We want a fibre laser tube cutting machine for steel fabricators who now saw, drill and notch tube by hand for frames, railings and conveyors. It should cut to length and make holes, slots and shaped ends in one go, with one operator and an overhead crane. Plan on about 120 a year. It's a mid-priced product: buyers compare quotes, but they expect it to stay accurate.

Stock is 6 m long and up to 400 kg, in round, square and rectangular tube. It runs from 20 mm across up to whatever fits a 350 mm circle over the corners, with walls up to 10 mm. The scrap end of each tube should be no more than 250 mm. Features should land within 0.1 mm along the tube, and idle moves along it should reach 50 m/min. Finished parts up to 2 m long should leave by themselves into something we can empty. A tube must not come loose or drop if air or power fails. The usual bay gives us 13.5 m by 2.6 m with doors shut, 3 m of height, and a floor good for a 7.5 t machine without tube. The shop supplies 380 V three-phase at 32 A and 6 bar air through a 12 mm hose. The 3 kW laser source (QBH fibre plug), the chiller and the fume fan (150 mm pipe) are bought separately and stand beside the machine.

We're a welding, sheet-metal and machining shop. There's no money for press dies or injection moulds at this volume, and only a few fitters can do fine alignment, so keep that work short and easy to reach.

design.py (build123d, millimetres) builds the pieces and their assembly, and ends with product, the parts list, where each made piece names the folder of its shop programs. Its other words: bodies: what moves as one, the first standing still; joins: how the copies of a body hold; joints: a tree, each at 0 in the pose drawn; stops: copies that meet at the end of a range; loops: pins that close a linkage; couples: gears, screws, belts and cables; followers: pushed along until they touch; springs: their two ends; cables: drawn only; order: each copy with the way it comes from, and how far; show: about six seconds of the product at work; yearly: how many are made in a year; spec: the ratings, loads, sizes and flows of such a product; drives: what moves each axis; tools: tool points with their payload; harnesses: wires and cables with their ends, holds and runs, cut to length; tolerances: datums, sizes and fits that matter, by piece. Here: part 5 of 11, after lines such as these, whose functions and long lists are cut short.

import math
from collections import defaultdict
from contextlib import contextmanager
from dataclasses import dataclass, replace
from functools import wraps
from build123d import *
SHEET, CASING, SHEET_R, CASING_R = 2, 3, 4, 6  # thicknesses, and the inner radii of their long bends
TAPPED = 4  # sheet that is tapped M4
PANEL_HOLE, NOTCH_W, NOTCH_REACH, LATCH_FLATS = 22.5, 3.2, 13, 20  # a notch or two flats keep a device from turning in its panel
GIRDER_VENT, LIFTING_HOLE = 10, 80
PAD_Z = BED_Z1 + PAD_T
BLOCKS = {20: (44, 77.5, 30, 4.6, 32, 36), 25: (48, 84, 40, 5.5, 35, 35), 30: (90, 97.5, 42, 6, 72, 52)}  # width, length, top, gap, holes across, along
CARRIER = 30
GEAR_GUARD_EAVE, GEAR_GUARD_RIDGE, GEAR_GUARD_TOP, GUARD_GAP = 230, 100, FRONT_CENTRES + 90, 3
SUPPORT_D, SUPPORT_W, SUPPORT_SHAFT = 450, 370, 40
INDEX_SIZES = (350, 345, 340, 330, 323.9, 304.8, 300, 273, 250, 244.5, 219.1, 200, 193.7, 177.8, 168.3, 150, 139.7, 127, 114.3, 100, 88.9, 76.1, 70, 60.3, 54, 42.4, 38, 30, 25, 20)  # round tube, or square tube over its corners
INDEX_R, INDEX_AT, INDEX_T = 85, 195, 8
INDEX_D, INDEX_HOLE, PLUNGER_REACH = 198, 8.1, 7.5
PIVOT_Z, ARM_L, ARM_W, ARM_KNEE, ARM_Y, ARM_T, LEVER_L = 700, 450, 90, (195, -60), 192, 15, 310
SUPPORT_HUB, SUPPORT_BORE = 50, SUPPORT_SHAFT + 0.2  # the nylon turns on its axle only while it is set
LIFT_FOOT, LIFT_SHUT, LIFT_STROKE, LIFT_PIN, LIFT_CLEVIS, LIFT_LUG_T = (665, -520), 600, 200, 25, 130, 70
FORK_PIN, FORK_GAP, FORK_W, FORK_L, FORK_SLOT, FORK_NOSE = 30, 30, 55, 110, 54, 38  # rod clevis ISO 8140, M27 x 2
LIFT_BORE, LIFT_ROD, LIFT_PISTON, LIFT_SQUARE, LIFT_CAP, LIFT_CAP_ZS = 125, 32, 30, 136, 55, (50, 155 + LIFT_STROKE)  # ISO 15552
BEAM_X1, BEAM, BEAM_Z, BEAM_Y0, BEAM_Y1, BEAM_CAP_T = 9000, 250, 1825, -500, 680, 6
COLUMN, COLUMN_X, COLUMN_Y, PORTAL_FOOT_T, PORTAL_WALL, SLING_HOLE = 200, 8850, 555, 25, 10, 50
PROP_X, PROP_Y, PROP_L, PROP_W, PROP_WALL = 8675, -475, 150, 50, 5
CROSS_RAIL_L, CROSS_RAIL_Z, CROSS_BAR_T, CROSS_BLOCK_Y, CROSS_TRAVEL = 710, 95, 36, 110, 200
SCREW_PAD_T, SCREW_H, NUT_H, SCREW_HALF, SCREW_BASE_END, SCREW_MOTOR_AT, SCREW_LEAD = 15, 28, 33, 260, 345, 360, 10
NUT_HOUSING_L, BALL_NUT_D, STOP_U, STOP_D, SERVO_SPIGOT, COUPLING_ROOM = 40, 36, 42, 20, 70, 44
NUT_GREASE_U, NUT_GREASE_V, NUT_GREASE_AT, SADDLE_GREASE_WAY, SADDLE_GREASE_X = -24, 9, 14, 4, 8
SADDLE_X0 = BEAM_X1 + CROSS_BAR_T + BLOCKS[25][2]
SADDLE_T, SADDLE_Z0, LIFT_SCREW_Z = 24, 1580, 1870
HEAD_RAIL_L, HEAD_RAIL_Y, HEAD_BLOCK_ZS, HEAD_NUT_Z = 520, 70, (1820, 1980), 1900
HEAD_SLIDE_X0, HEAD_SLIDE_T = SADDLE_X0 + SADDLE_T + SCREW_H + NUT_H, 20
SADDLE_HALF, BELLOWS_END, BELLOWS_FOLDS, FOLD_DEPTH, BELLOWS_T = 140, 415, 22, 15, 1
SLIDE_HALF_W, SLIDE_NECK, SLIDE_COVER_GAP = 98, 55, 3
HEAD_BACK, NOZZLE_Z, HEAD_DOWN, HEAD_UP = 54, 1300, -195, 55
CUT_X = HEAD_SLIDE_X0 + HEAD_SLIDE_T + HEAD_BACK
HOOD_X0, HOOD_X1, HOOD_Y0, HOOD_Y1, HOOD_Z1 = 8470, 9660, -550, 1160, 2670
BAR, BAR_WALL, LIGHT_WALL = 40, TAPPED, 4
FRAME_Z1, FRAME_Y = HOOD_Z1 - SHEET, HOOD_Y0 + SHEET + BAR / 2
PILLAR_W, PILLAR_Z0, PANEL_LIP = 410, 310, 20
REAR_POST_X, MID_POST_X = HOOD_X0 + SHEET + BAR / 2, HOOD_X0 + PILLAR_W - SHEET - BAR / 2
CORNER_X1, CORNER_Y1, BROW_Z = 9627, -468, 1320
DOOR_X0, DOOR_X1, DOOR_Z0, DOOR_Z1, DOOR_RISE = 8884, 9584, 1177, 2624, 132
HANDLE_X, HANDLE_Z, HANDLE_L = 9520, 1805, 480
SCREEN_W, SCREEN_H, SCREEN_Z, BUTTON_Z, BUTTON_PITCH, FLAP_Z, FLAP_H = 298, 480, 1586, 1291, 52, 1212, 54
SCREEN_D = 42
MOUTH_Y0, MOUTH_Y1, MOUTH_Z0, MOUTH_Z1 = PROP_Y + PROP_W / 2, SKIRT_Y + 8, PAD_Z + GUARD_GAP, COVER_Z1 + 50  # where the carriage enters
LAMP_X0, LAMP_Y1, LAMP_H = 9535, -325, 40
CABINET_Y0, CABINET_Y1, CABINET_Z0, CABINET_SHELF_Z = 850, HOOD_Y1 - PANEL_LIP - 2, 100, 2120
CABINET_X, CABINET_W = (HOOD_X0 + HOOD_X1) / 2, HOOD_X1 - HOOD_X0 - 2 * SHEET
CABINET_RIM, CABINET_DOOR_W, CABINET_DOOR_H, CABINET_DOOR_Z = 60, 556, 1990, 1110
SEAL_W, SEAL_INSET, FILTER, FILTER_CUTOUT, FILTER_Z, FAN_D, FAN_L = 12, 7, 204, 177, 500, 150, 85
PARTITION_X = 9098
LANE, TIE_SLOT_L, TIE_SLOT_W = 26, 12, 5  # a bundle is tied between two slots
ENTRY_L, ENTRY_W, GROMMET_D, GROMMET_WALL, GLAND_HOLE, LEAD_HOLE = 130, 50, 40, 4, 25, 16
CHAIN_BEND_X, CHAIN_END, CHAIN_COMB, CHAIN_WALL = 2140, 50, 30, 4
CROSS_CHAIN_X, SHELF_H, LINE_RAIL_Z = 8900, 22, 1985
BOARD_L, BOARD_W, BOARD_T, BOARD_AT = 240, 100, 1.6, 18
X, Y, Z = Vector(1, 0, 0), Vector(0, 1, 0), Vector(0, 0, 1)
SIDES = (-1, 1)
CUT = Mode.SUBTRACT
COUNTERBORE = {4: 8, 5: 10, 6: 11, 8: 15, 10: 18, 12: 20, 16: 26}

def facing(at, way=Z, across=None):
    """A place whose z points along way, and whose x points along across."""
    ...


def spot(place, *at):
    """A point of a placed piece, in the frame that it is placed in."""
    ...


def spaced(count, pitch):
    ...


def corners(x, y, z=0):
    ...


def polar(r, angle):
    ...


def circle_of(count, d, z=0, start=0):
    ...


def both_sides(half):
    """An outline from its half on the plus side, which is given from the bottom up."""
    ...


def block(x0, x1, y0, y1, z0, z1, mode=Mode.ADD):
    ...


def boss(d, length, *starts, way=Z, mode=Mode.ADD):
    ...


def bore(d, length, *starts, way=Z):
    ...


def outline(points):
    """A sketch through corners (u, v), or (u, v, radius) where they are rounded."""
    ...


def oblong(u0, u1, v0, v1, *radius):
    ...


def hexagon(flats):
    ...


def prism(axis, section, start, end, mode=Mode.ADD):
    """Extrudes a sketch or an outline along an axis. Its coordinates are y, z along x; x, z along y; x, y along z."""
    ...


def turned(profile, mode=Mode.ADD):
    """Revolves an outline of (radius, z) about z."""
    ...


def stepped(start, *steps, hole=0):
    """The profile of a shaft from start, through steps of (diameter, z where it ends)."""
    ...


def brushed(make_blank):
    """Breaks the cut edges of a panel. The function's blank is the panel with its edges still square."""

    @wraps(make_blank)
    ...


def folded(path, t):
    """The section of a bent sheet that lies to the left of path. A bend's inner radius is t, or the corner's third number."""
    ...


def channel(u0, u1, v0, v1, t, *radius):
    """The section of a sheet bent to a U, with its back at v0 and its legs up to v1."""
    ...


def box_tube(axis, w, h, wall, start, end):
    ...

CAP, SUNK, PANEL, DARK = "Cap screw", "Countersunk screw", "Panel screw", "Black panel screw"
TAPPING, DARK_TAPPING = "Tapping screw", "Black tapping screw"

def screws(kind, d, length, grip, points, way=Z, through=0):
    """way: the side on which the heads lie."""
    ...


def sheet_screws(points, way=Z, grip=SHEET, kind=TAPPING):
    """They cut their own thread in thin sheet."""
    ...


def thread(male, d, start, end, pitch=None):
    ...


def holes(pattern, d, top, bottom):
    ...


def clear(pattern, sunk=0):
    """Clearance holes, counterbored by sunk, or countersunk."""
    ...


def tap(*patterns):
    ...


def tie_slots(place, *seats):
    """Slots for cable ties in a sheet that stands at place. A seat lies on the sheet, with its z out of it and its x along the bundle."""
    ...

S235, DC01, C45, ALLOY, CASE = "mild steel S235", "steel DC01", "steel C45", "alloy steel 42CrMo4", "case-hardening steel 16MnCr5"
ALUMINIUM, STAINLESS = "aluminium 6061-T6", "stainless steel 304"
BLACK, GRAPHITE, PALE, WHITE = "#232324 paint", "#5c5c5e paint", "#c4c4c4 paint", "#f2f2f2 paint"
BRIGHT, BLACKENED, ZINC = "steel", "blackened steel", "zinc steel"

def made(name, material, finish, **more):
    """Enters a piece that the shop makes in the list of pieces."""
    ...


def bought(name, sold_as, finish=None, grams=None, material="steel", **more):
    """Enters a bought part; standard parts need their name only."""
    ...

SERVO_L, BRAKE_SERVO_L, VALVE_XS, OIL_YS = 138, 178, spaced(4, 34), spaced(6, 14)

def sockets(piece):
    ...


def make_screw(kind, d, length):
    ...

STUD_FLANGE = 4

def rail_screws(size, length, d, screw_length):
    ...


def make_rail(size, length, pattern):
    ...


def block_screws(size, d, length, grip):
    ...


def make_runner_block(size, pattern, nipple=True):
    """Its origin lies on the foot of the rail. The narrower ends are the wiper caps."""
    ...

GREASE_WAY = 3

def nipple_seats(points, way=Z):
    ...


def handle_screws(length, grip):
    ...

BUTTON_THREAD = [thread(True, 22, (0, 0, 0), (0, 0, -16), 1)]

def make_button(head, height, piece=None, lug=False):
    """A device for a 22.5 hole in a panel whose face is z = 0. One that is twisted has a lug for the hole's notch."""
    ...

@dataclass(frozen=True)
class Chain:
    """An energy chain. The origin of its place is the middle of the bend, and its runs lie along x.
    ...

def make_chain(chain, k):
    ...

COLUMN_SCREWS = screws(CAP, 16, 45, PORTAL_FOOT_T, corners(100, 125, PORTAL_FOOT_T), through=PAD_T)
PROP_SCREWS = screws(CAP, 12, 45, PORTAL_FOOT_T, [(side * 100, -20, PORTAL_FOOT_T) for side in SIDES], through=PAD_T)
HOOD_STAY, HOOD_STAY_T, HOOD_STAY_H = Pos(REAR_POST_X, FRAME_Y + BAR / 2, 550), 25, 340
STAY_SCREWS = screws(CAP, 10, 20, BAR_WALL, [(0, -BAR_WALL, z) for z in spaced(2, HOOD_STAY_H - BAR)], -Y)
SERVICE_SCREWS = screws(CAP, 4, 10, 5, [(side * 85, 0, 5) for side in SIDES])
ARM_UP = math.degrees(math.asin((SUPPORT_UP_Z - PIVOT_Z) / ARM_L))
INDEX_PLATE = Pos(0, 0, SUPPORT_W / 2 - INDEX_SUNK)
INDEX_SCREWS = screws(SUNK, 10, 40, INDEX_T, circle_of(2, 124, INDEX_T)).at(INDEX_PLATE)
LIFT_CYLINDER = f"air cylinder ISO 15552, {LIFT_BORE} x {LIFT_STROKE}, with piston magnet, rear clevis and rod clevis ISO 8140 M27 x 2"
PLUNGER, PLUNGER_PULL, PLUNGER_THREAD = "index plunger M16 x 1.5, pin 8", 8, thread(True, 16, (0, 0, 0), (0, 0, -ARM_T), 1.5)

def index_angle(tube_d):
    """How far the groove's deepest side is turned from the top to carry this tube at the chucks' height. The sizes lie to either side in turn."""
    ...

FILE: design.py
@made("Support axle", C45, BRIGHT)
def make_support_axle():
    with BuildPart() as part:
        Cylinder(SUPPORT_SHAFT / 2 - 0.025, 2 * ARM_Y)
        chamfer(part.edges().filter_by(GeomType.CIRCLE), 1)
        bore(16, 36, (0, 0, -ARM_Y), (0, 0, ARM_Y - 36))
    return part.part


@made("Index plate", S235, ZINC)
def make_index_plate():
    with BuildPart() as part:
        turned(oblong(SUPPORT_HUB / 2 + 0.25, INDEX_D / 2, 0, INDEX_T))
        bore(INDEX_HOLE, INDEX_T, *[(*polar(INDEX_R, INDEX_AT + ARM_UP - index_angle(d)), 0) for d in INDEX_SIZES])
        clear(INDEX_SCREWS.within(INDEX_PLATE))
    return part.part


@bought("Plunger body", PLUNGER, BLACKENED, 30, threads=[PLUNGER_THREAD])
def make_plunger_body():
    with BuildPart() as part:
        boss(16, ARM_T, way=-Z)
        prism("z", hexagon(19), 0, 8)
        turned(stepped(-ARM_T, (8.06, -9), (11, PLUNGER_PULL - 6), (8.06, 8)), CUT)
    return part.part


@bought("Plunger pin", PLUNGER, "black plastic", 35)
def make_plunger_pin():
    with BuildPart() as part:
        turned(stepped(-ARM_T - PLUNGER_REACH, (8, -9), (10.9, -6), (8, 8), (18, 18), (31, 28)))
        fillet(part.edges().sort_by(Axis.Z)[-1], 4)
    return part.part


LIFT_BORE_AT = LIFT_CAP_ZS[0] + LIFT_CAP + 10  # where the piston lies when the rod is in
CYLINDER_SWITCH = facing((-26, LIFT_SQUARE / 2 - 2, LIFT_BORE_AT + LIFT_STROKE + LIFT_PISTON / 2), Y, Z)  # over the piston's magnet when the roller is down
SWITCH_SLOT = both_sides([(3.1, -5), (3.1, -1.5), (2.55, -1.5), (2.55, 0)])  # sensor slot 8


@bought("Lift cylinder", LIFT_CYLINDER, "aluminium", 8600, "aluminium")
def make_lift_cylinder():
    """It lies along z from its rear pin, which lies along y."""
    (rear, front), cap, nose = LIFT_CAP_ZS, LIFT_SQUARE / 2, 45
    with BuildPart() as part:
        for side in SIDES:
            prism("y", both_sides([(LIFT_PIN, -LIFT_PIN, LIFT_PIN - 0.5), (LIFT_PIN, rear)]), side * (LIFT_LUG_T / 2 + 0.2), side * LIFT_CLEVIS / 2)
        for z0, z1, half, r in ((rear, rear + LIFT_CAP, cap, 10), (rear + LIFT_CAP, front, cap - 2, 28), (front, front + LIFT_CAP, cap, 10)):
            prism("z", oblong(-half, half, -half, half, r), z0, z1)
        boss(60, nose, (0, 0, front + LIFT_CAP))
        extrude(CYLINDER_SWITCH * Pos(25, 0, 0) * (Plane.YZ * outline(SWITCH_SLOT)), amount=front - rear - LIFT_CAP, dir=-Z, mode=CUT)
        sockets("Lift cylinder")
        turned(stepped(LIFT_BORE_AT, (LIFT_BORE, LIFT_BORE_AT + LIFT_PISTON + LIFT_STROKE), (LIFT_ROD + 0.06, front + LIFT_CAP + nose)), CUT)
        bore(LIFT_PIN, LIFT_CLEVIS, (0, -LIFT_CLEVIS / 2, 0), way=Y)
    return part.part


@bought("Cylinder switch", "reed switch for air cylinders, 24 V, with lead, clips into a T-slot", "black plastic", 12, "PA6")
def make_cylinder_switch():
    with BuildPart() as part:
        prism("x", both_sides([(2.3, -5), (3.05, -1.5), (2.5, -1.5), (2.5, 3)]), -15, 15)
    return part.part


@bought("Lift rod", LIFT_CYLINDER, "chrome", 4000)
def make_lift_rod():
    """Its origin is the pin of its clevis."""
    piston = LIFT_BORE_AT - LIFT_SHUT
    with BuildPart() as part:
        turned(stepped(piston, (LIFT_BORE - 0.06, piston + LIFT_PISTON), (LIFT_ROD, -FORK_L), (48, -70)))
        prism("z", hexagon(41), -FORK_L - 13.5, -FORK_L)  # lock nut M27 x 2
        prism("y", both_sides([(FORK_W / 2, -70), (FORK_W / 2, FORK_NOSE, 18)]), -FORK_W / 2, FORK_W / 2)
        block(-FORK_W, FORK_W, -FORK_GAP / 2 - 0.2, FORK_GAP / 2 + 0.2, -FORK_SLOT, FORK_NOSE, CUT)
        bore(FORK_PIN, FORK_W, (0, -FORK_W / 2, 0), way=Y)
    return part.part


# ---------------------------------------------------------------- portal, slides and head
# Both slides have the same screw drive: z is the screw, its base lies at y = -SCREW_H and the slide at y = NUT_H.

BEAM_AT = Pos(BEAM_X1, 0, BEAM_Z)
CROSS_DRIVE = facing((BEAM_X1 + SCREW_PAD_T + SCREW_H, 0, BEAM_Z), Y, Z)
HEAD_DRIVE = facing((SADDLE_X0 + SADDLE_T + SCREW_H, 0, LIFT_SCREW_Z), Z, -Y)
HEAD_NUT = HEAD_NUT_Z - LIFT_SCREW_Z
SADDLE, HEAD_SLIDE, HEAD = Pos(SADDLE_X0, 0, BEAM_Z), Pos(HEAD_SLIDE_X0, 0, HEAD_NUT_Z), Pos(CUT_X, 0, NOZZLE_Z)
CROSS_RAILS = [facing((BEAM_X1 + CROSS_BAR_T, 0, BEAM_Z + side * CROSS_RAIL_Z), X, Y) for side in SIDES]
CROSS_BLOCKS = [rail * Pos(side * CROSS_BLOCK_Y, 0, 0) for side in SIDES for rail in CROSS_RAILS]
HEAD_RAILS = [facing((HEAD_SLIDE_X0 - BLOCKS[20][2], side * HEAD_RAIL_Y, SADDLE_Z0 + HEAD_RAIL_L / 2), X, Z) for side in SIDES]
HEAD_BLOCKS = [rail * Pos(z - rail.position.Z, 0, 0) for z in HEAD_BLOCK_ZS for rail in HEAD_RAILS]
CROSS_RAIL_SCREWS, HEAD_RAIL_SCREWS = rail_screws(25, CROSS_RAIL_L, 6, 25), rail_screws(20, HEAD_RAIL_L, 5, 20)
CROSS_BLOCK_SCREWS, HEAD_BLOCK_SCREWS = block_screws(25, 6, 25, 17), block_screws(20, 5, 20, 14.5)
FIXED_END_SCREWS = screws(CAP, 6, 50, 38, [(side * 27, 10, SCREW_HALF + z) for side in SIDES for z in (6, 21)], Y)
FREE_END_SCREWS = screws(CAP, 6, 50, 38, [(side * 27, 10, -SCREW_HALF - 10) for side in SIDES], Y)
BRACKET_SCREWS = screws(CAP, 8, 35, 22, [(side * 32, 22 - SCREW_H, SCREW_BASE_END - 18) for side in SIDES], Y)
SERVO_SCREWS = screws(CAP, 6, 20, 8, circle_of(4, 90, SCREW_MOTOR_AT + 8, 45))
BALL_NUT_SCREWS = screws(CAP, 6, 20, 10, [(*polar(23.5, half + turn), NUT_HOUSING_L / 2 + 10) for half in (0, 180) for turn in (-45, 0, 45)])
NUT_HOUSING_SCREWS = screws(CAP, 8, 25, 11, [(side * 36, NUT_H + 11, 0) for side in SIDES], Y)
HEAD_SCREWS = screws(CAP, 6, 25, 12, [(12 - HEAD_BACK, side * 42, z) for side in SIDES for z in (109.3, 149.3, 169.3)], X)
BELLOWS = [BEAM_AT * facing((0, 0, 0), Y * side, Z * side) for side in SIDES]  # z runs out from the middle of the beam, and y away from its face
BELLOWS_IN, BELLOWS_OVER = BEAM / 2 + 1, SADDLE_X0 + SADDLE_T / 2 - BEAM_X1
BELLOWS_LIP = SADDLE_X0 + SADDLE_T + SHEET + BELLOWS_T - BEAM_X1
BELLOWS_LIP_SCREWS = screws(PANEL, 5, 12, SHEET + BELLOWS_T, [(side * CROSS_RAIL_Z, BELLOWS_LIP, SADDLE_HALF - 13) for side in SIDES], Y)
BELLOWS_END_SCREWS = screws(PANEL, 5, 12, CASING + BELLOWS_T, [(side * CROSS_RAIL_Z, CROSS_BAR_T / 2, BELLOWS_END + BELLOWS_T + CASING) for side in SIDES])
# Grease goes from a nipple on each slide, through the slide and the nut housing, to the port in the ball nut's flange. Both nipples face the hood's door.
CROSS_GREASE, HEAD_GREASE = (spot(nut, NUT_GREASE_U, NUT_H, NUT_GREASE_AT) for nut in (CROSS_DRIVE, HEAD_DRIVE * Pos(0, 0, HEAD_NUT)))
CROSS_NIPPLE = nipple_seats([(0, 0, 0)]).at(facing((SADDLE_X0 + SADDLE_GREASE_X, CROSS_GREASE.Y, SADDLE_Z0), -Z, -Y))
HEAD_NIPPLE = nipple_seats([(0, 0, 0)]).at(facing(HEAD_GREASE + X * HEAD_SLIDE_T, X, -Y))
BALL_SCREW = "ground ball screw 20 x 10 with flange nut, grease port in the flange's seating face, ends machined for BK 15 and BF 15"
SERVO, BRAKE_SERVO = "servo motor 80, 750 W, 2.39 N m, 3000 rpm, 380 V, absolute encoder", "servo motor 80 with spring-applied brake, 750 W, 2.39 N m, 3000 rpm, 380 V, absolute encoder"


def slide_stops(low, high):
    """The stop pins that the nut housing meets when its middle is at low and at high."""
    reach = (NUT_HOUSING_L + STOP_D) / 2
    return screws(CAP, 10, 14, 0, [(STOP_U, -SCREW_H, z) for z in (low - reach, high + reach)], Y)


CROSS_STOPS, HEAD_STOPS = slide_stops(-CROSS_TRAVEL, CROSS_TRAVEL), slide_stops(HEAD_NUT + HEAD_DOWN, HEAD_NUT + HEAD_UP)


COLUMN_VALVES = facing((-COLUMN / 2, 0, 300), -X, Z)
GRIP_MONITOR, MONITOR_STUD = COLUMN_VALVES * Pos(200, 0, 0), screws(CAP, 8, 10, 0, [(0, 0, 0)])
CHAIN_SHELF = Pos(CROSS_CHAIN_X, 0, BEAM_Z + BEAM / 2 + SHELF_H)
CROSS_CHAIN = Chain(60, 36, 100, 46, (6, 3), 1).laid_on(CHAIN_SHELF * facing((0, -3 * 46 - CHAIN_END / 2, 0), Z, Y))
SHELF_TIES = [[CHAIN_SHELF * facing((x, y, 0), Z, -Y) for y in ys] for x, ys in ((48, (660,)), (0, (660, 420)))]
CHAIN_BRACKET, BRACKET_T = Pos(SADDLE_X0, 0, CROSS_CHAIN.end(1).position.Z), 4
CHAIN_BRACKET_SCREWS = screws(CAP, 6, 12, BRACKET_T, [(-BRACKET_T, side * 13, -35) for side in SIDES], -X)
LINE_BRACKET, LINE_BRACKET_OUT = HEAD_SLIDE * Pos(HEAD_SLIDE_T, 0, 40), HEAD_BACK - 13
LINE_BRACKET_SCREWS = screws(CAP, 6, 12, BRACKET_T, [(BRACKET_T, side * 13, 0) for side in SIDES], X)
HEAD_TIE = LINE_BRACKET * facing((LINE_BRACKET_OUT, 0, 85), X, -Z)
GAS_SCREWS = screws(PANEL, 5, 10, SHEET, [(0, side * 24, -SHEET) for side in SIDES], -Z)


@bought("Gas valves", "cutting gas manifold: proportional valve for oxygen 10 bar, solenoid valve for nitrogen 25 bar, a check valve behind each, G1/4, 24 V 14 W", "aluminium", 1900, "aluminium", threads=GAS_SCREWS.threads)
def make_gas_valves():
    with BuildPart() as part:
        block(-72, 72, -33, 33, 0, 45)
        prism("z", oblong(-70, -10, -30, 30, 5), 45, 145)
        prism("z", oblong(18, 62, -22, 22, 8), 45, 105)
        sockets("Gas valves")
        tap(GAS_SCREWS)
    return part.part


@bought("Grip monitor", "receiver for four radio pressure switches, 24 V 1 W, PNP output that drops on low pressure or lost signal, M8 stud", "grey plastic", 110, "PA6", threads=[thread(True, MONITOR_STUD.d, (0, 0, 0), (0, 0, -MONITOR_STUD.length))])
def make_grip_monitor():
    with BuildPart() as part:
        prism("z", oblong(-20, 20, -30, 30, 5), 0, 30)
        boss(MONITOR_STUD.d, MONITOR_STUD.length, way=-Z)
        boss(8, 60, (20, 15, 16), way=X)  # aerial
        sockets("Grip monitor")
    return part.part


@made("Chain shelf", S235, BLACK)
def make_chain_shelf():
    with BuildPart() as part:
        prism("y", channel(-42, 80, 0, -SHELF_H, TAPPED), -400, BEAM_Y1)
        tap(CROSS_CHAIN.screws(0).within(CHAIN_SHELF))
        tie_slots(CHAIN_SHELF, *SHELF_TIES[0], *SHELF_TIES[1])
    return part.part


CROSS_CHAIN_NAME = "energy chain 60 x 36, radius 100, 15 links, with end brackets and tie combs"


@bought("Cross chain", CROSS_CHAIN_NAME, "black plastic", 260, "PA6-GF30")
def make_cross_chain():
    return make_chain(CROSS_CHAIN, 0)


@bought("Cross chain upper run", CROSS_CHAIN_NAME, "black plastic", 260, "PA6-GF30")
def make_cross_chain_upper_run():
    return make_chain(CROSS_CHAIN, 1)


@made("Chain bracket", S235, BLACK)
def make_chain_bracket():
    with BuildPart() as part:
        prism("y", folded([(0, -50), (0, BRACKET_T), (CROSS_CHAIN_X - CROSS_CHAIN.width / 2 - SADDLE_X0, BRACKET_T)], BRACKET_T), -CHAIN_END / 2, CHAIN_END / 2)
        clear(CHAIN_BRACKET_SCREWS)
        tap(CROSS_CHAIN.screws(1).within(CHAIN_BRACKET))
    return part.part


@made("Line bracket", S235, BLACK)
def make_line_bracket():
    """It holds the head's lines straight over the fibre's plug."""
    with BuildPart() as part:
        prism("y", folded([(BRACKET_T, -15), (BRACKET_T, 25), (LINE_BRACKET_OUT, 25), (LINE_BRACKET_OUT, 105)], BRACKET_T), -25, 25)
        clear(LINE_BRACKET_SCREWS)
        tie_slots(LINE_BRACKET, HEAD_TIE)
    return part.part


@made("Portal column", S235, BLACK)
def make_portal_column():
    with BuildPart() as part:
        box_tube("z", COLUMN, COLUMN, PORTAL_WALL, 0, BEAM_Z - BEAM / 2 - PAD_Z - PORTAL_FOOT_T)
        tap(SERVICE_SCREWS.at(COLUMN_VALVES), MONITOR_STUD.at(GRIP_MONITOR))
    return part.part


@made("Column foot", S235, BLACK)
def make_column_foot():
    with BuildPart() as part:
        prism("z", oblong(-130, 130, -146, 146, 10), 0, PORTAL_FOOT_T)
        clear(COLUMN_SCREWS)
    return part.part


@made("Portal prop", S235, BLACK)
def make_portal_prop():
    with BuildPart() as part:
        box_tube("z", PROP_L, PROP_W, PROP_WALL, 0, BEAM_Z + BEAM / 2 - 25 - PAD_Z - PORTAL_FOOT_T)
    return part.part


@made("Mouth cheek", DC01, BLACK)
@brushed
def make_mouth_cheek():
    """It carries the prop's inner face out to the hood's mouth, so that the carriage runs into a smooth tunnel."""
    with BuildPart() as part:
        prism("z", channel(0, PROP_X - PROP_L / 2 - HOOD_X0, MOUTH_Y0, FRAME_Y + BAR / 2 + GUARD_GAP, CASING), MOUTH_Z0, MOUTH_Z1 - 1)
        prism("y", oblong(80, PROP_X, 0, MOUTH_Z0 + PORTAL_FOOT_T, GUARD_GAP), HOOD_Y0, MOUTH_Y0, CUT)  # over the prop's foot
    return part.part


@made("Prop foot", S235, BLACK)
def make_prop_foot():
    with BuildPart() as part:
        prism("z", oblong(-122, 122, -64, PROP_W / 2, 8), 0, PORTAL_FOOT_T)
        clear(PROP_SCREWS)
    return part.part


@made("Portal beam", S235, BLACK)
def make_portal_beam():
    with BuildPart() as part:
        box_tube("y", BEAM, BEAM, PORTAL_WALL, BEAM_Y0, BEAM_Y1)
        bore(SLING_HOLE, BEAM, *[(-BEAM / 2, y, 0) for y in (BEAM_Y0 + 100, BEAM_Y1 - 70)], way=X)
    return part.part


@made("Beam cap", S235, BLACK)
def make_beam_cap():
    half = BEAM / 2 - 4
    with BuildPart() as part:
        prism("y", oblong(-half, half, -half, half, 16), -BEAM_CAP_T / 2, BEAM_CAP_T / 2)
        bore(GIRDER_VENT, BEAM_CAP_T, (0, -BEAM_CAP_T / 2, 0), way=Y)
    return part.part


@made("Cross rail bar", S235, BLACK)
def make_cross_rail_bar():
    with BuildPart() as part:
        block(-BELLOWS_END, BELLOWS_END, -15, 15, -CROSS_BAR_T, 0)  # rail bed 25
        tap(CROSS_RAIL_SCREWS, BELLOWS_END_SCREWS.at(*BELLOWS).within(CROSS_RAILS[0]))
    return part.part


def bellows_section(inner, outer):
    """A U round the rails and the screw, with its legs over the beam. inner and outer count from the roots of the folds."""
    return [*both_sides([(BELLOWS_IN + outer, -FOLD_DEPTH), (BELLOWS_IN + outer, BELLOWS_OVER + outer)]), *both_sides([(BELLOWS_IN + inner, -FOLD_DEPTH), (BELLOWS_IN + inner, BELLOWS_OVER + inner)])[::-1]]


@bought("Cross bellows", f"pleated way cover bellows of spark-proof coated cloth, {BELLOWS_FOLDS} folds of {FOLD_DEPTH}, 60 to 520 long, with end frames", "black rubber", 620, "coated glass cloth", flexible=True)
def make_cross_bellows():
    half_fold, wall = (BELLOWS_END - SADDLE_HALF - BELLOWS_T) / (2 * BELLOWS_FOLDS), 1.5
    with BuildPart() as part:
        loft([Pos(0, 0, BELLOWS_END - k * half_fold) * outline(bellows_section(k % 2 * FOLD_DEPTH, k % 2 * FOLD_DEPTH + wall)) for k in range(2 * BELLOWS_FOLDS + 1)], ruled=True)
        for z in (SADDLE_HALF, BELLOWS_END):
            prism("z", bellows_section(0, FOLD_DEPTH + wall), z, z + BELLOWS_T)
        block(-CROSS_RAIL_Z - 15, CROSS_RAIL_Z + 15, BELLOWS_LIP - BELLOWS_T, BELLOWS_LIP, SADDLE_HALF - 24, SADDLE_HALF)
        for side in SIDES:
            block(side * (CROSS_RAIL_Z - 15), side * BELLOWS_IN, 3, CROSS_BAR_T - 3, BELLOWS_END, BELLOWS_END + BELLOWS_T)
        clear(BELLOWS_LIP_SCREWS)
        clear(BELLOWS_END_SCREWS)
    return part.part


@made("Near bellows plate", S235, BLACK)
def make_near_bellows_plate():
    half, top = BELLOWS_IN + FOLD_DEPTH + 2, BELLOWS_OVER + FOLD_DEPTH + 2
    with BuildPart() as part:
        prism("z", oblong(-half, half, 1, top, 4), BELLOWS_END + BELLOWS_T, BELLOWS_END + BELLOWS_T + CASING)
        clear(BELLOWS_END_SCREWS)
    return part.part


@made("Far bellows plate", S235, BLACK)
def make_far_bellows_plate():
    """It straddles the servo."""
    with BuildPart() as part:
        add(make_near_bellows_plate())
        prism("z", both_sides([(42, 0), (42, SCREW_PAD_T + SCREW_H + 14, 3), (14, SCREW_PAD_T + SCREW_H + 42, 3)]), BELLOWS_END, BELLOWS_END + 2 * CASING, CUT)
    return part.part


@made("Cross screw pad", S235, BLACK)
def make_cross_screw_pad():
    with BuildPart() as part:
        block(-60, 60, -SCREW_H - SCREW_PAD_T, -SCREW_H, -SCREW_HALF - 30, SCREW_BASE_END)  # BK 15 and BF 15 base
        tap(FIXED_END_SCREWS, FREE_END_SCREWS, BRACKET_SCREWS, CROSS_STOPS)
    return part.part


@bought("Cross rail", "profile rail guide 25 with square blocks", BRIGHT, 2280)
def make_cross_rail():
    return make_rail(25, CROSS_RAIL_L, CROSS_RAIL_SCREWS)


@bought("Cross block", "profile rail guide 25 with square blocks", BRIGHT, 510, threads=CROSS_BLOCK_SCREWS.threads)
def make_cross_block():
    return make_runner_block(25, CROSS_BLOCK_SCREWS)


@bought("Head rail", "profile rail guide 20 with square blocks", BRIGHT, 1150)
def make_head_rail():
    return make_rail(20, HEAD_RAIL_L, HEAD_RAIL_SCREWS)


@bought("Head block", "profile rail guide 20 with square blocks", BRIGHT, 300, threads=HEAD_BLOCK_SCREWS.threads)
def make_head_block():
    return make_runner_block(20, HEAD_BLOCK_SCREWS)


@bought("Ball screw", BALL_SCREW, BRIGHT, 1350)
def make_ball_screw():
    with BuildPart() as part:
        turned(stepped(-SCREW_HALF - 16, (15, -SCREW_HALF), (20, SCREW_HALF), (15, SCREW_HALF + 40), (12, SCREW_HALF + 60)))  # screw end 15
    return part.part


@bought("Ball nut", BALL_SCREW, BRIGHT, 380)
def make_ball_nut():
    face = NUT_HOUSING_L / 2
    with BuildPart() as part:
        turned(stepped(face - 44, (BALL_NUT_D - 0.03, face), (58, face + 10), hole=20.06))
        for side in SIDES:
            block(-30, 30, side * 22, side * 30, face, face + 10, CUT)
        port = Vector(NUT_GREASE_U, NUT_GREASE_V)
        bore(GREASE_WAY + 1, 7, port + Z * face)
        bore(GREASE_WAY, port.length, port + Z * (face + 5), way=-port.normalized())
        clear(BALL_NUT_SCREWS)
    return part.part


def make_screw_support(z0, z1, pattern):
    with BuildPart() as part:
        prism("z", both_sides([(35, -SCREW_H), (35, 10), (20, 10), (20, 20)]), z0, z1)
        bore(15.04, z1 - z0, (0, 0, z0))
        clear(pattern)
    return part.part


@bought("Fixed support", "ball screw support BK 15 with angular-contact pair and lock nut", BLACKENED, 600)
def make_fixed_support():
    return make_screw_support(SCREW_HALF, SCREW_HALF + 27, FIXED_END_SCREWS)


@bought("Floating support", "ball screw support BF 15 with ball bearing", BLACKENED, 400)
def make_floating_support():
    return make_screw_support(-SCREW_HALF - 20, -SCREW_HALF - 0.1, FREE_END_SCREWS)


@made("Nut housing", ALUMINIUM, "aluminium")
def make_nut_housing():
    with BuildPart() as part:
        block(-45, 45, 4 - SCREW_H, NUT_H, -NUT_HOUSING_L / 2, NUT_HOUSING_L / 2)
        bore(BALL_NUT_D, NUT_HOUSING_L, (0, 0, -NUT_HOUSING_L / 2))  # nut housing 20
        bore(GREASE_WAY + 1, NUT_HOUSING_L, (NUT_GREASE_U, NUT_GREASE_V, NUT_GREASE_AT - GREASE_WAY))
        bore(GREASE_WAY, NUT_H, (NUT_GREASE_U, NUT_GREASE_V, NUT_GREASE_AT), way=Y)
        tap(BALL_NUT_SCREWS, NUT_HOUSING_SCREWS)
    return part.part


SERVO_SEAT = Pos(0, 0, SCREW_MOTOR_AT)


@made("Servo bracket", ALUMINIUM, "aluminium")
def make_servo_bracket():
    flange = SCREW_BASE_END - SCREW_MOTOR_AT
    with BuildPart() as part:
        prism("z", oblong(-42, 42, -40, 40, 4), flange, 0)
        block(-42, 42, -SCREW_H, 22 - SCREW_H, flange - 38, flange)
        bore(COUPLING_ROOM, 60, way=-Z)
        bore(SERVO_SPIGOT, 3.5, way=-Z)  # servo 80 input
        clear(BRACKET_SCREWS.within(SERVO_SEAT))
        tap(SERVO_SCREWS.within(SERVO_SEAT))
    return part.part


COUPLING_SCREWS = screws(CAP, 4, 12, 5.5, [(14.5, 5, z) for z in (8, 40)], Y)


@bought("Coupling", "clamping disc coupling 40 x 48, bores 12 and 19, with its two clamp screws", "aluminium", 135, "aluminium")
def make_coupling():
    """Its screws are drawn in one with it"""
    screw = make_screw(COUPLING_SCREWS.kind, COUPLING_SCREWS.d, COUPLING_SCREWS.length)
    with BuildPart() as part:
        turned(stepped(0, (40, 18), (32, 26), (40, 48)))
        turned(stepped(0, (12, 22), (19, 48)), CUT)
        block(0, 20, -0.5, 0.5, 0, 48, CUT)
        holes(COUPLING_SCREWS, COUNTERBORE[COUPLING_SCREWS.d], 15, 0)
        with Locations(*COUPLING_SCREWS.seats):
            add(screw)
    return part.part


def make_servo(piece, length):
    with BuildPart() as part:
        boss(SERVO_SPIGOT - 0.03, 3, way=-Z)
        prism("z", oblong(-40, 40, -40, 40, 4), 0, 8)
        prism("z", both_sides([(13, -40), (40, -13), (40, 13), (13, 40)]), 8, length)
        sockets(piece)
        bore(19.06, 33, (0, 0, -3))
        clear(SERVO_SCREWS.within(SERVO_SEAT))
    return part.part


def make_servo_shaft():
    with BuildPart() as part:
        boss(19, 65, (0, 0, -35))
    return part.part


@bought("Cross servo", SERVO, "#303236 paint", 2850)
def make_cross_servo():
    return make_servo("Cross servo", SERVO_L)


@bought("Cross servo shaft", SERVO, BRIGHT, 145)
def make_cross_servo_shaft():
    return make_servo_shaft()


@bought("Head servo", BRAKE_SERVO, "#303236 paint", 3650)
def make_head_servo():
    return make_servo("Head servo", BRAKE_SERVO_L)


@bought("Head servo shaft", BRAKE_SERVO, BRIGHT, 145)
def make_head_servo_shaft():
    return make_servo_shaft()


@made("Saddle", ALUMINIUM, "aluminium")
def make_saddle():
    low, high, rib = SADDLE_Z0 - BEAM_Z, LIFT_SCREW_Z + SCREW_BASE_END - BEAM_Z, HEAD_RAILS[0].position.X - SADDLE_X0
    with BuildPart() as part:
        prism("x", both_sides([(SADDLE_HALF, low, 4), (SADDLE_HALF, low + HEAD_RAIL_L, 10), (50, high, 10)]), 0, SADDLE_T)
        for side in SIDES:
            block(SADDLE_T, rib, side * HEAD_RAIL_Y - 13, side * HEAD_RAIL_Y + 13, low, low + HEAD_RAIL_L)  # rail bed 20
        for pattern in (CROSS_BLOCK_SCREWS.at(*CROSS_BLOCKS), NUT_HOUSING_SCREWS.at(CROSS_DRIVE)):
            clear(pattern.within(SADDLE), SADDLE_T)
        tap(HEAD_RAIL_SCREWS.at(*HEAD_RAILS).within(SADDLE), *(pattern.at(HEAD_DRIVE).within(SADDLE) for pattern in (FIXED_END_SCREWS, FREE_END_SCREWS, BRACKET_SCREWS, HEAD_STOPS)))
        tap(CHAIN_BRACKET_SCREWS.at(CHAIN_BRACKET).within(SADDLE), BELLOWS_LIP_SCREWS.at(*BELLOWS).within(SADDLE), CROSS_NIPPLE.within(SADDLE))
        holes(CROSS_NIPPLE.within(SADDLE), SADDLE_GREASE_WAY, 0, SADDLE_Z0 - CROSS_GREASE.Z - GREASE_WAY)
        bore(GREASE_WAY, SADDLE_GREASE_X, CROSS_GREASE - SADDLE.position, way=X)
    return part.part


@made("Far slide cover", DC01, BLACK)
def make_far_slide_cover():
    """With its mirror image it boxes in the head's rails and screw from the sides and from below; the slide closes the slot between them."""
    low, wall, back = SADDLE_Z0 - BEAM_Z, SLIDE_HALF_W + SLIDE_COVER_GAP, HEAD_SLIDE_X0 - SADDLE_X0 - SLIDE_COVER_GAP
    front, flat = back + HEAD_SLIDE_T + 2 * SLIDE_COVER_GAP, SADDLE_T + 3 * SHEET
    with BuildPart() as part:
        prism("z", folded([(SADDLE_T, SADDLE_HALF), (SADDLE_T, wall), (front, wall), (front, SLIDE_NECK + SLIDE_COVER_GAP)], SHEET), low + 2 * SHEET, low + HEAD_RAIL_L - 2 * SHEET)
        prism("x", folded([(wall, low + 2 * SHEET), (wall, low - 1), (0.5, low - 1)], SHEET), flat, back)
        clear(BELLOWS_LIP_SCREWS.at(BELLOWS[1]).within(SADDLE))
    return part.part


@made("Near slide cover", DC01, BLACK)
def make_near_slide_cover():
    with BuildPart() as part:
        mirror(make_far_slide_cover(), Plane.XZ)
    return part.part


@made("Head slide", ALUMINIUM, "aluminium")
def make_head_slide():
    with BuildPart() as part:
        prism("x", both_sides([(SLIDE_NECK, NOZZLE_Z + 92 - HEAD_NUT_Z, 8), (SLIDE_NECK, -260, 40), (SLIDE_HALF_W, -130, 20), (SLIDE_HALF_W, 115, 8)]), 0, HEAD_SLIDE_T)
        for pattern in (HEAD_BLOCK_SCREWS.at(*HEAD_BLOCKS), NUT_HOUSING_SCREWS.at(HEAD_DRIVE * Pos(0, 0, HEAD_NUT))):
            clear(pattern.within(HEAD_SLIDE), HEAD_SLIDE_T)
        tap(HEAD_SCREWS.at(HEAD).within(HEAD_SLIDE), LINE_BRACKET_SCREWS.at(LINE_BRACKET).within(HEAD_SLIDE), HEAD_NIPPLE.within(HEAD_SLIDE))
        bore(GREASE_WAY, HEAD_SLIDE_T, HEAD_GREASE - HEAD_SLIDE.position, way=X)
    return part.part


@bought("Cutting head", "autofocus laser cutting head 3 kW, QBH socket, 100 / 150 lenses, capacitive sensor, 24 V 30 W", "aluminium", 3450, "aluminium", threads=[thread(False, 11, (0, 0, 11), (0, 0, 17), 0.75)])
def make_cutting_head():
    """Its origin is the tip of the nozzle."""
    with BuildPart() as part:
        turned([(0, 11), (12.5, 11), (12.5, 17), (21, 17), (21, 25), (24, 43), (0, 43)])
        prism("z", oblong(20 - HEAD_BACK, 34.5, -34.5, 34.5, 3), 43, 210)
        prism("x", oblong(-49.5, 49.5, 97, 182, 4), -HEAD_BACK, 20 - HEAD_BACK)
        prism("x", oblong(-28, 28, 99, 208, 4), 34, 94)
        prism("z", oblong(-28, 28, -28, 28, 5), 210, 335)
        turned([(0, 335), (25.5, 335), (25.5, 358), (16, 368.5), (14, 368.5), (14, 425), (8, 450), (0, 450)])  # with the fibre's water-cooled QBH plug
        sockets("Cutting head")
        bore(11, 6, (0, 0, 11))
        clear(HEAD_SCREWS, 8)
    return part.part

@bought("Nozzle", "cutting nozzle 28 x 15, M11, bore 1.5", "copper", 25, "copper", threads=[thread(True, 11, (0, 0, 11), (0, 0, 15), 0.75)])
def make_nozzle():
    with BuildPart() as part:
        turned([(0.75, 0), (2.5, 0), (14, 8), (14, 11), (5.5, 11), (5.5, 15), (4, 15)])
    return part.part


# ---------------------------------------------------------------- hood and cabinet

HOOD, FACE, CABINET = Pos(HOOD_X0, 0, 0), Pos(HOOD_X1, 0, 0), Pos(CABINET_X, CABINET_Y0, 0)
PILLAR, ROOF, HOOD_DOOR = Pos(HOOD_X0 + PILLAR_W / 2, HOOD_Y0, 0), Pos(HOOD_X0, 0, FRAME_Z1), Pos(DOOR_X0, HOOD_Y0, DOOR_Z0)
FRAME_X1, FAR_POST_Y, CABINET_D = HOOD_X1 - 2 * SHEET, CABINET_Y0 - BAR / 2, CABINET_Y1 - CABINET_Y0
TOP_RAIL_Z, BROW_RAIL_Z, BACK_RAIL_Z, PILLAR_RAIL_Z = FRAME_Z1 - BAR / 2, BROW_Z + 25, 1490, 1205
REAR_POST = Pos(REAR_POST_X, FRAME_Y, PILLAR_Z0 + 10)
FAR_POSTS = [Pos(x, FAR_POST_Y, BROW_Z) for x in (REAR_POST_X, FRAME_X1 - BAR / 2)]
CORNER_POST = Pos(CORNER_X1 - BAR / 2, CORNER_Y1 - BAR, BROW_Z)
BACK_RAILS = [Pos(REAR_POST_X, 0, z) for z in (BACK_RAIL_Z, TOP_RAIL_Z)]
FRONT_RAILS = [Pos(FRAME_X1 - 30, 0, z) for z in (BROW_RAIL_Z, TOP_RAIL_Z)]
FAR_POST_SCREWS = screws(CAP, 6, 45, SHEET, [(0, BAR / 2 + SHEET, z) for z in (120, 1050)], Y)  # both walls are tapped in one pass
PILLAR_SCREWS = screws(PANEL, 4, 8, SHEET, [(-BAR / 2 - SHEET, 0, z) for z in (200, 1200, 2200)], -X)
FLAP_SCREWS = screws(PANEL, 4, 8, 2 * SHEET, [(side * 135, -SHEET, PILLAR_RAIL_Z) for side in SIDES], -Y)
BACK_PANEL_SCREWS = screws(DARK, 4, 8, SHEET, [(-BAR / 2 - SHEET, y, 0) for y in (-470, 770)], -X)
ROOF_SCREWS = screws(DARK, 4, 8, SHEET, [(0, y, BAR / 2 + SHEET) for y in (-420, 720)])
LAMP_SCREWS = screws(DARK, 5, 10, SHEET, [(-18, y, SHEET) for y in (22, 60)])
LAMP = Pos(HOOD_X1, HOOD_Y0, FRAME_Z1)
INTERLOCK = facing((CORNER_X1 - BAR, HOOD_Y0 + PANEL_LIP + 2, HANDLE_Z), -X, Z)
INTERLOCK_SCREWS = screws(CAP, 4, 30, 22, [(side * 35, 18, 22) for side in SIDES])
PARTITION = Pos(PARTITION_X, 0, 0)
PARTITION_SCREWS = sheet_screws([(20, CABINET_Y0 - SHEET, z) for z in (350, 700, 1470)], -Y, kind=DARK_TAPPING)
DOOR_HANDLE = facing((HANDLE_X - DOOR_X0, -4, HANDLE_Z - DOOR_Z0), -Y, Z)
DOOR_HANDLE_SCREWS, DRAWER_HANDLE_SCREWS = handle_screws(HANDLE_L, SHEET + 4), handle_screws(140, SHEET)
HATCH_Z, HATCH_H = 2400, 480
HATCH_SCREWS = sheet_screws([(x, CABINET_D + SHEET, HATCH_Z + z) for x, z, _ in corners(548, HATCH_H / 2 - 15)], Y)
GEAR_RAIL_ZS, GEAR_PLATE_X = (400, 1820), 278
GEAR_PLATES = [facing((side * GEAR_PLATE_X, SHEET + CARRIER + TAPPED, CABINET_DOOR_Z), Y, -X) for side in SIDES]
GEAR_PLATE_SCREWS = screws(PANEL, 6, 12, TAPPED, corners(220, (GEAR_RAIL_ZS[1] - GEAR_RAIL_ZS[0]) / 2))
DRIVE_SCREWS = screws(CAP, 4, 10, 5, [(0, side * 118, 5) for side in SIDES])
LARGE_DRIVES, SMALL_DRIVES = [Pos(x + 20, -200, 0) for x in spaced(3, 140)], [Pos(x, 330, 0) for x in (-20, -170)]
ROW_L, ROW_PITCH, ROW_TOP, DIN_W, DIN_H = 380, 300, 520, 35, 7.5
DIN_RAILS = [Pos(0, ROW_TOP - k * ROW_PITCH, 0) for k in range(3)]
WIRE_DUCTS, DUCT_W, DUCT_PITCH = [rail * Pos(0, ROW_PITCH / 2, 0) for rail in DIN_RAILS], 60, 20
DIN_SCREWS, WIRE_DUCT_SCREWS = (screws(PANEL, 4, 6, t, [(side * (ROW_L / 2 - 25), 0, t) for side in SIDES]) for t in (1, 2))
DIN_ROWS = [(("Main breaker", -130), ("Control breaker", -70), ("Contactor", 30), ("Contactor", 110), ("Drive breaker", 162)), (("Power supply", -150), ("Safety relay", -70), ("Motion controller", 70)), (("Terminal strip", 130),)]
BOARD_CARRIER = DIN_RAILS[2] * Pos(-60, 0, 0)
DOOR_STUDS = {side: facing((CABINET_X + side * (CABINET_DOOR_W - 70), HOOD_Y1 - SHEET - STUD_FLANGE, 2020), -Y, -Z) for side in SIDES}
WALL_STUDS = {side: facing((CABINET_X + side * (CABINET_W / 2 - SHEET - STUD_FLANGE), CABINET_Y1 - 60, 2020), X * -side, -Z) for side in SIDES}
AIR_OUTLET, HATCH = facing((GEAR_PLATE_X, SHEET, 0), Y), CABINET * Pos(0, CABINET_D, HATCH_Z)
CABINET_DOORS = [facing((CABINET_X + side * (CABINET_DOOR_W / 2 + 2), HOOD_Y1, CABINET_DOOR_Z), -Y, X * side) for side in SIDES]
CABINET_LATCH_AT = (50 - CABINET_DOOR_W / 2, 0, 0)
CABINET_FEET = [(x, CABINET_D / 2 + y, 0) for x, y, _ in corners(CABINET_W / 2 - 50, CABINET_D / 2 - 45)]
STOP_BUTTON = facing((HOOD_X0, -480, 1650), -X)  # outside the carriage's path
MAIN_SWITCH = facing((HOOD_X0 + SHEET, 1030, 1500), -X)
MAINS_GLAND = Pos(0, 0, -270) * MAIN_SWITCH
AIR_INLET = CABINET * facing((-CABINET_W / 2, CABINET_D / 2, FILTER_Z), -X)
GAS_VALVES = facing((HOOD_X0 + SHEET, 770, 1150), X, Z)
LINE_RAIL = Pos(CORNER_X1 - 15, 0, LINE_RAIL_Z)
DRIVE_PLATE, CONTROL_PLATE = (CABINET * place for place in GEAR_PLATES)
CABINET_EARTH = CABINET * facing((0, SHEET + CARRIER, GEAR_RAIL_ZS[0]), Y, Z)

# Where the lines pass a wall
POWER_ENTRY, SIGNAL_ENTRY, PORTAL_ENTRY, HEAD_ENTRY, DOOR_ENTRY = (facing((x, CABINET_Y0, z), -Y) for x, z in ((8680, 250), (8880, 250), (8880, LINE_RAIL_Z), (CABINET_X, 960), (9570, LINE_RAIL_Z + 10)))
LASER_ENTRY = facing((HOOD_X0, 760, 780), -X)

# Where they are tied
DRIVE_TIES = [DRIVE_PLATE * place * facing((0, -280, 0), Z, -Y) for place in (*LARGE_DRIVES, *SMALL_DRIVES)]
RISER_TIES = [[DRIVE_PLATE * place * facing((105, y, 0), Z, Y) for y in (-280, 200)] for place in SMALL_DRIVES]
MAINS_TIES = [DRIVE_PLATE * facing((x, 650, 0), Z, -X) for x in (160, -190)]
FEEDER_TIES = [*(DRIVE_PLATE * facing((-222, y, 0), Z, -Y) for y in (300, 180)), DRIVE_PLATE * Pos(-220, -35, 0)]
LINK_TIES = [[DRIVE_PLATE * facing((188 + x, y, 0), Z, Y) for y in ys] for x, ys in zip(spaced(4, LANE), ((140, 290, 440), (200,), (60, 200, 340), (100, 250, 400)))]
SUPPLY_TIE, BUS_TIE = (CONTROL_PLATE * facing(at, Z, Y) for at in ((-200, 600, 0), (200 + LANE, 20, 0)))
EDGE_TIES = {side: [[CONTROL_PLATE * rail * facing((side * (200 + lane * LANE), -75, 0), Z, Y) for rail in DIN_RAILS] for lane in range(2)] for side in SIDES}
FIELD_TIES = [(CONTROL_PLATE * facing((215, -540 - k * LANE, 0), Z, -X), CONTROL_PLATE * facing((x, -330, 0), Z, Y)) for k, x in enumerate((150, 40, -80, -148, 95))]
PANEL_TIES = [[facing((HOOD_X0 + SHEET, y, z), X, Z) for z in (900, 1300)] for y in (616, 616 + LANE)]
BROW_TIES = [[facing((HOOD_X0 + SHEET, y, z), X, -Y) for y in ys] for z, ys in ((1660, (440,)), (1660 + LANE, (440, 60, -320)))]
PARTITION_TIES = [[facing((PARTITION_X, y, z), -X, way) for z in zs] for y, zs, way in ((610, (780, 420), -Z), (760, (1150, 1500), Z))]
LINE_RAIL_TIES = [LINE_RAIL * facing((0, y, 0), Z, -Y) for y in (650, 150, -350)]

# The plugs of the field board, with their places on it
BOARD_PLUGS = {"supply": (-90, 38), "relay": (-30, 38), "controller": (-10, 38), "fan": (10, 38), "brake": (30, 38), "signals": (76, 36), "pillar": (97, -38), "column": (58, -38), "rear": (6, -38), "switches": (-52, -38), "lights": (-88, -38), "lamp": (-108, -38), "valves": (-50, 38), "rear valves": (-4, 2), "front valves": (54, 2)}
BOARD = CONTROL_PLATE * BOARD_CARRIER * Pos(0, 0, BOARD_AT)


def make_frame_bar(axis, start, end, *patterns, w=BAR):
    with BuildPart() as part:
        box_tube(axis, w, BAR, BAR_WALL, start, end)
        tap(*patterns)
    return part.part


@made("Hood rear post", S235, GRAPHITE)
def make_hood_rear_post():
    with BuildPart() as part:
        box_tube("z", BAR, BAR, BAR_WALL, 0, FRAME_Z1 - REAR_POST.position.Z)
        tap(PILLAR_SCREWS)
        clear(STAY_SCREWS.at(HOOD_STAY).within(REAR_POST), BAR)
    return part.part


@made("Hood mid post", S235, GRAPHITE)
def make_hood_mid_post():
    return make_frame_bar("z", -BAR / 2, FRAME_Z1 - PILLAR_RAIL_Z)


@made("Hood corner post", S235, GRAPHITE)
def make_hood_corner_post():
    """The lamp's lead runs down inside it."""
    with BuildPart() as part:
        box_tube("z", BAR, 2 * BAR, BAR_WALL, 0, FRAME_Z1 - BROW_Z)
        tap(INTERLOCK_SCREWS.at(INTERLOCK).within(CORNER_POST))
        for side, z in zip(SIDES, (FRAME_Z1 - LAMP_H / 2, LINE_RAIL_Z + 20)):
            bore(LEAD_HOLE, BAR_WALL, (0, side * BAR, z - BROW_Z), way=Y * -side)
    return part.part


@made("Line rail", S235, GRAPHITE)
def make_line_rail():
    with BuildPart() as part:
        prism("y", channel(-25, 38, 0, -20, SHEET), CORNER_Y1, CABINET_Y0 - BAR)
        tie_slots(LINE_RAIL, *LINE_RAIL_TIES)
    return part.part


@made("Hood far post", S235, GRAPHITE)
def make_hood_far_post():
    return make_frame_bar("z", 0, FRAME_Z1 - BROW_Z, FAR_POST_SCREWS)


@made("Pillar rail", S235, GRAPHITE)
def make_pillar_rail():
    half = (MID_POST_X - REAR_POST_X - BAR) / 2
    return make_frame_bar("x", -half, half, FLAP_SCREWS.within(Pos(0, FRAME_Y - HOOD_Y0, PILLAR_RAIL_Z)))


@made("Door lintel", S235, GRAPHITE)
def make_door_lintel():
    return make_frame_bar("x", BAR / 2, CORNER_X1 - BAR - MID_POST_X)


@made("Hood back rail", S235, GRAPHITE)
def make_hood_back_rail():
    return make_frame_bar("y", FRAME_Y + BAR / 2, CABINET_Y0 - BAR, BACK_PANEL_SCREWS, ROOF_SCREWS)


@made("Hood front rail", S235, GRAPHITE)
def make_hood_front_rail():
    return make_frame_bar("y", CORNER_Y1, CABINET_Y0 - BAR, ROOF_SCREWS, w=60)


@made("Pillar", DC01, PALE)
@brushed
def make_pillar():
    half = PILLAR_W / 2
    with BuildPart() as part:
        prism("z", folded([(-half, 35), (-half, 0, SHEET_R), (half, 0, SHEET_R), (half, PANEL_LIP)], SHEET), PILLAR_Z0, FRAME_Z1)
        block(half - SHEET_R - 2 * SHEET, half, 0, PANEL_LIP, FRAME_Z1 - BAR - 2, FRAME_Z1, CUT)
        prism("y", oblong(7 - SCREEN_W / 2, SCREEN_W / 2 - 7, SCREEN_Z - SCREEN_H / 2 + 7, SCREEN_Z + SCREEN_H / 2 - 7, 3), 0, SHEET, CUT)
        bore(PANEL_HOLE, SHEET, *[(x, 0, BUTTON_Z) for x in spaced(6, BUTTON_PITCH)], way=Y)
        clear(PILLAR_SCREWS.at(REAR_POST).within(PILLAR))
        clear(FLAP_SCREWS)
    return part.part


@made("Blanking plate", DC01, PALE)
@brushed
def make_blanking_plate():
    with BuildPart() as part:
        prism("y", oblong(-SCREEN_W / 2, SCREEN_W / 2, -FLAP_H / 2, FLAP_H / 2, 3), -SHEET, 0)
        clear(FLAP_SCREWS.within(Pos(0, 0, FLAP_Z)))
    return part.part


SCREEN_SCREWS = screws(PANEL, 4, 6, SHEET, [(x, SCREEN_D + SHEET, z) for x, z, _ in corners(50, 50)], Y)  # VESA 100


@bought("Screen", "panel computer with 18.5 inch touch screen (410 x 230), for a cut-out of 466 x 284, 24 V 60 W", "#141416 plastic", 5800, "aluminium", threads=SCREEN_SCREWS.threads)
def make_screen():
    with BuildPart() as part:
        prism("y", oblong(-SCREEN_W / 2, SCREEN_W / 2, -SCREEN_H / 2, SCREEN_H / 2, 4), -4, 0)
        prism("y", oblong(7 - SCREEN_W / 2, SCREEN_W / 2 - 7, 7 - SCREEN_H / 2, SCREEN_H / 2 - 7, 4), 0, SCREEN_D)
        tap(SCREEN_SCREWS)
        sockets("Screen")
    return part.part


@made("Screen yoke", "galvanised steel DX51D", ZINC)
def make_screen_yoke():
    with BuildPart() as part:
        prism("z", channel(-SCREEN_W / 2, SCREEN_W / 2, SCREEN_D + SHEET, SHEET, SHEET), -70, 70)
        clear(SCREEN_SCREWS)
    return part.part


@bought("Pale button", "flush push button 22 mm, steel, 24 V", "stainless steel", 35, threads=BUTTON_THREAD)
def make_pale_button():
    return make_button(20, 5, "Pale button")


@bought("Dark button", "flush push button 22 mm, black, 24 V", "black plastic", 30, "PA6", threads=BUTTON_THREAD)
def make_dark_button():
    return make_button(24, 8, "Dark button")


@bought("Stop button", "emergency stop button 22 mm, head 40, two break contacts, 24 V", "#c81818 plastic", 55, "PA6", threads=BUTTON_THREAD)
def make_stop_button():
    return make_button(40, 26, "Stop button", lug=True)


ISOLATOR = "main switch 400 V 40 A, three poles and an earth terminal, with lockable handle and 22 mm centre fixing with locating lug"


@bought("Main switch", ISOLATOR, "grey plastic", 240, "PA6")
def make_main_switch():
    with BuildPart() as part:
        prism("z", oblong(-33, 33, -35, 35, 4), -85, -20)
        bore(19, 20, (0, 0, -40))
        sockets("Main switch")
    return part.part


@bought("Main switch handle", ISOLATOR, "#c81818 plastic", 90, "PA6", threads=BUTTON_THREAD)
def make_main_switch_handle():
    with BuildPart() as part:
        add(make_button(64, 16, lug=True))
        prism("z", oblong(-7, 7, -30, 30, 5), 16, 38)
    return part.part


@made("Hood door", DC01, BLACK)
@brushed
def make_hood_door():
    width = DOOR_X1 - DOOR_X0
    with BuildPart() as part:
        prism("z", channel(0, width, 0, PANEL_LIP + 2, SHEET), 0, DOOR_Z1 - DOOR_Z0)
        prism("y", [(3 * SHEET, 0), (width, 0), (width, DOOR_RISE), (width - 3 * SHEET, DOOR_RISE)], 0, PANEL_LIP + 2, CUT)
        clear(DOOR_HANDLE_SCREWS.at(DOOR_HANDLE))
    return part.part
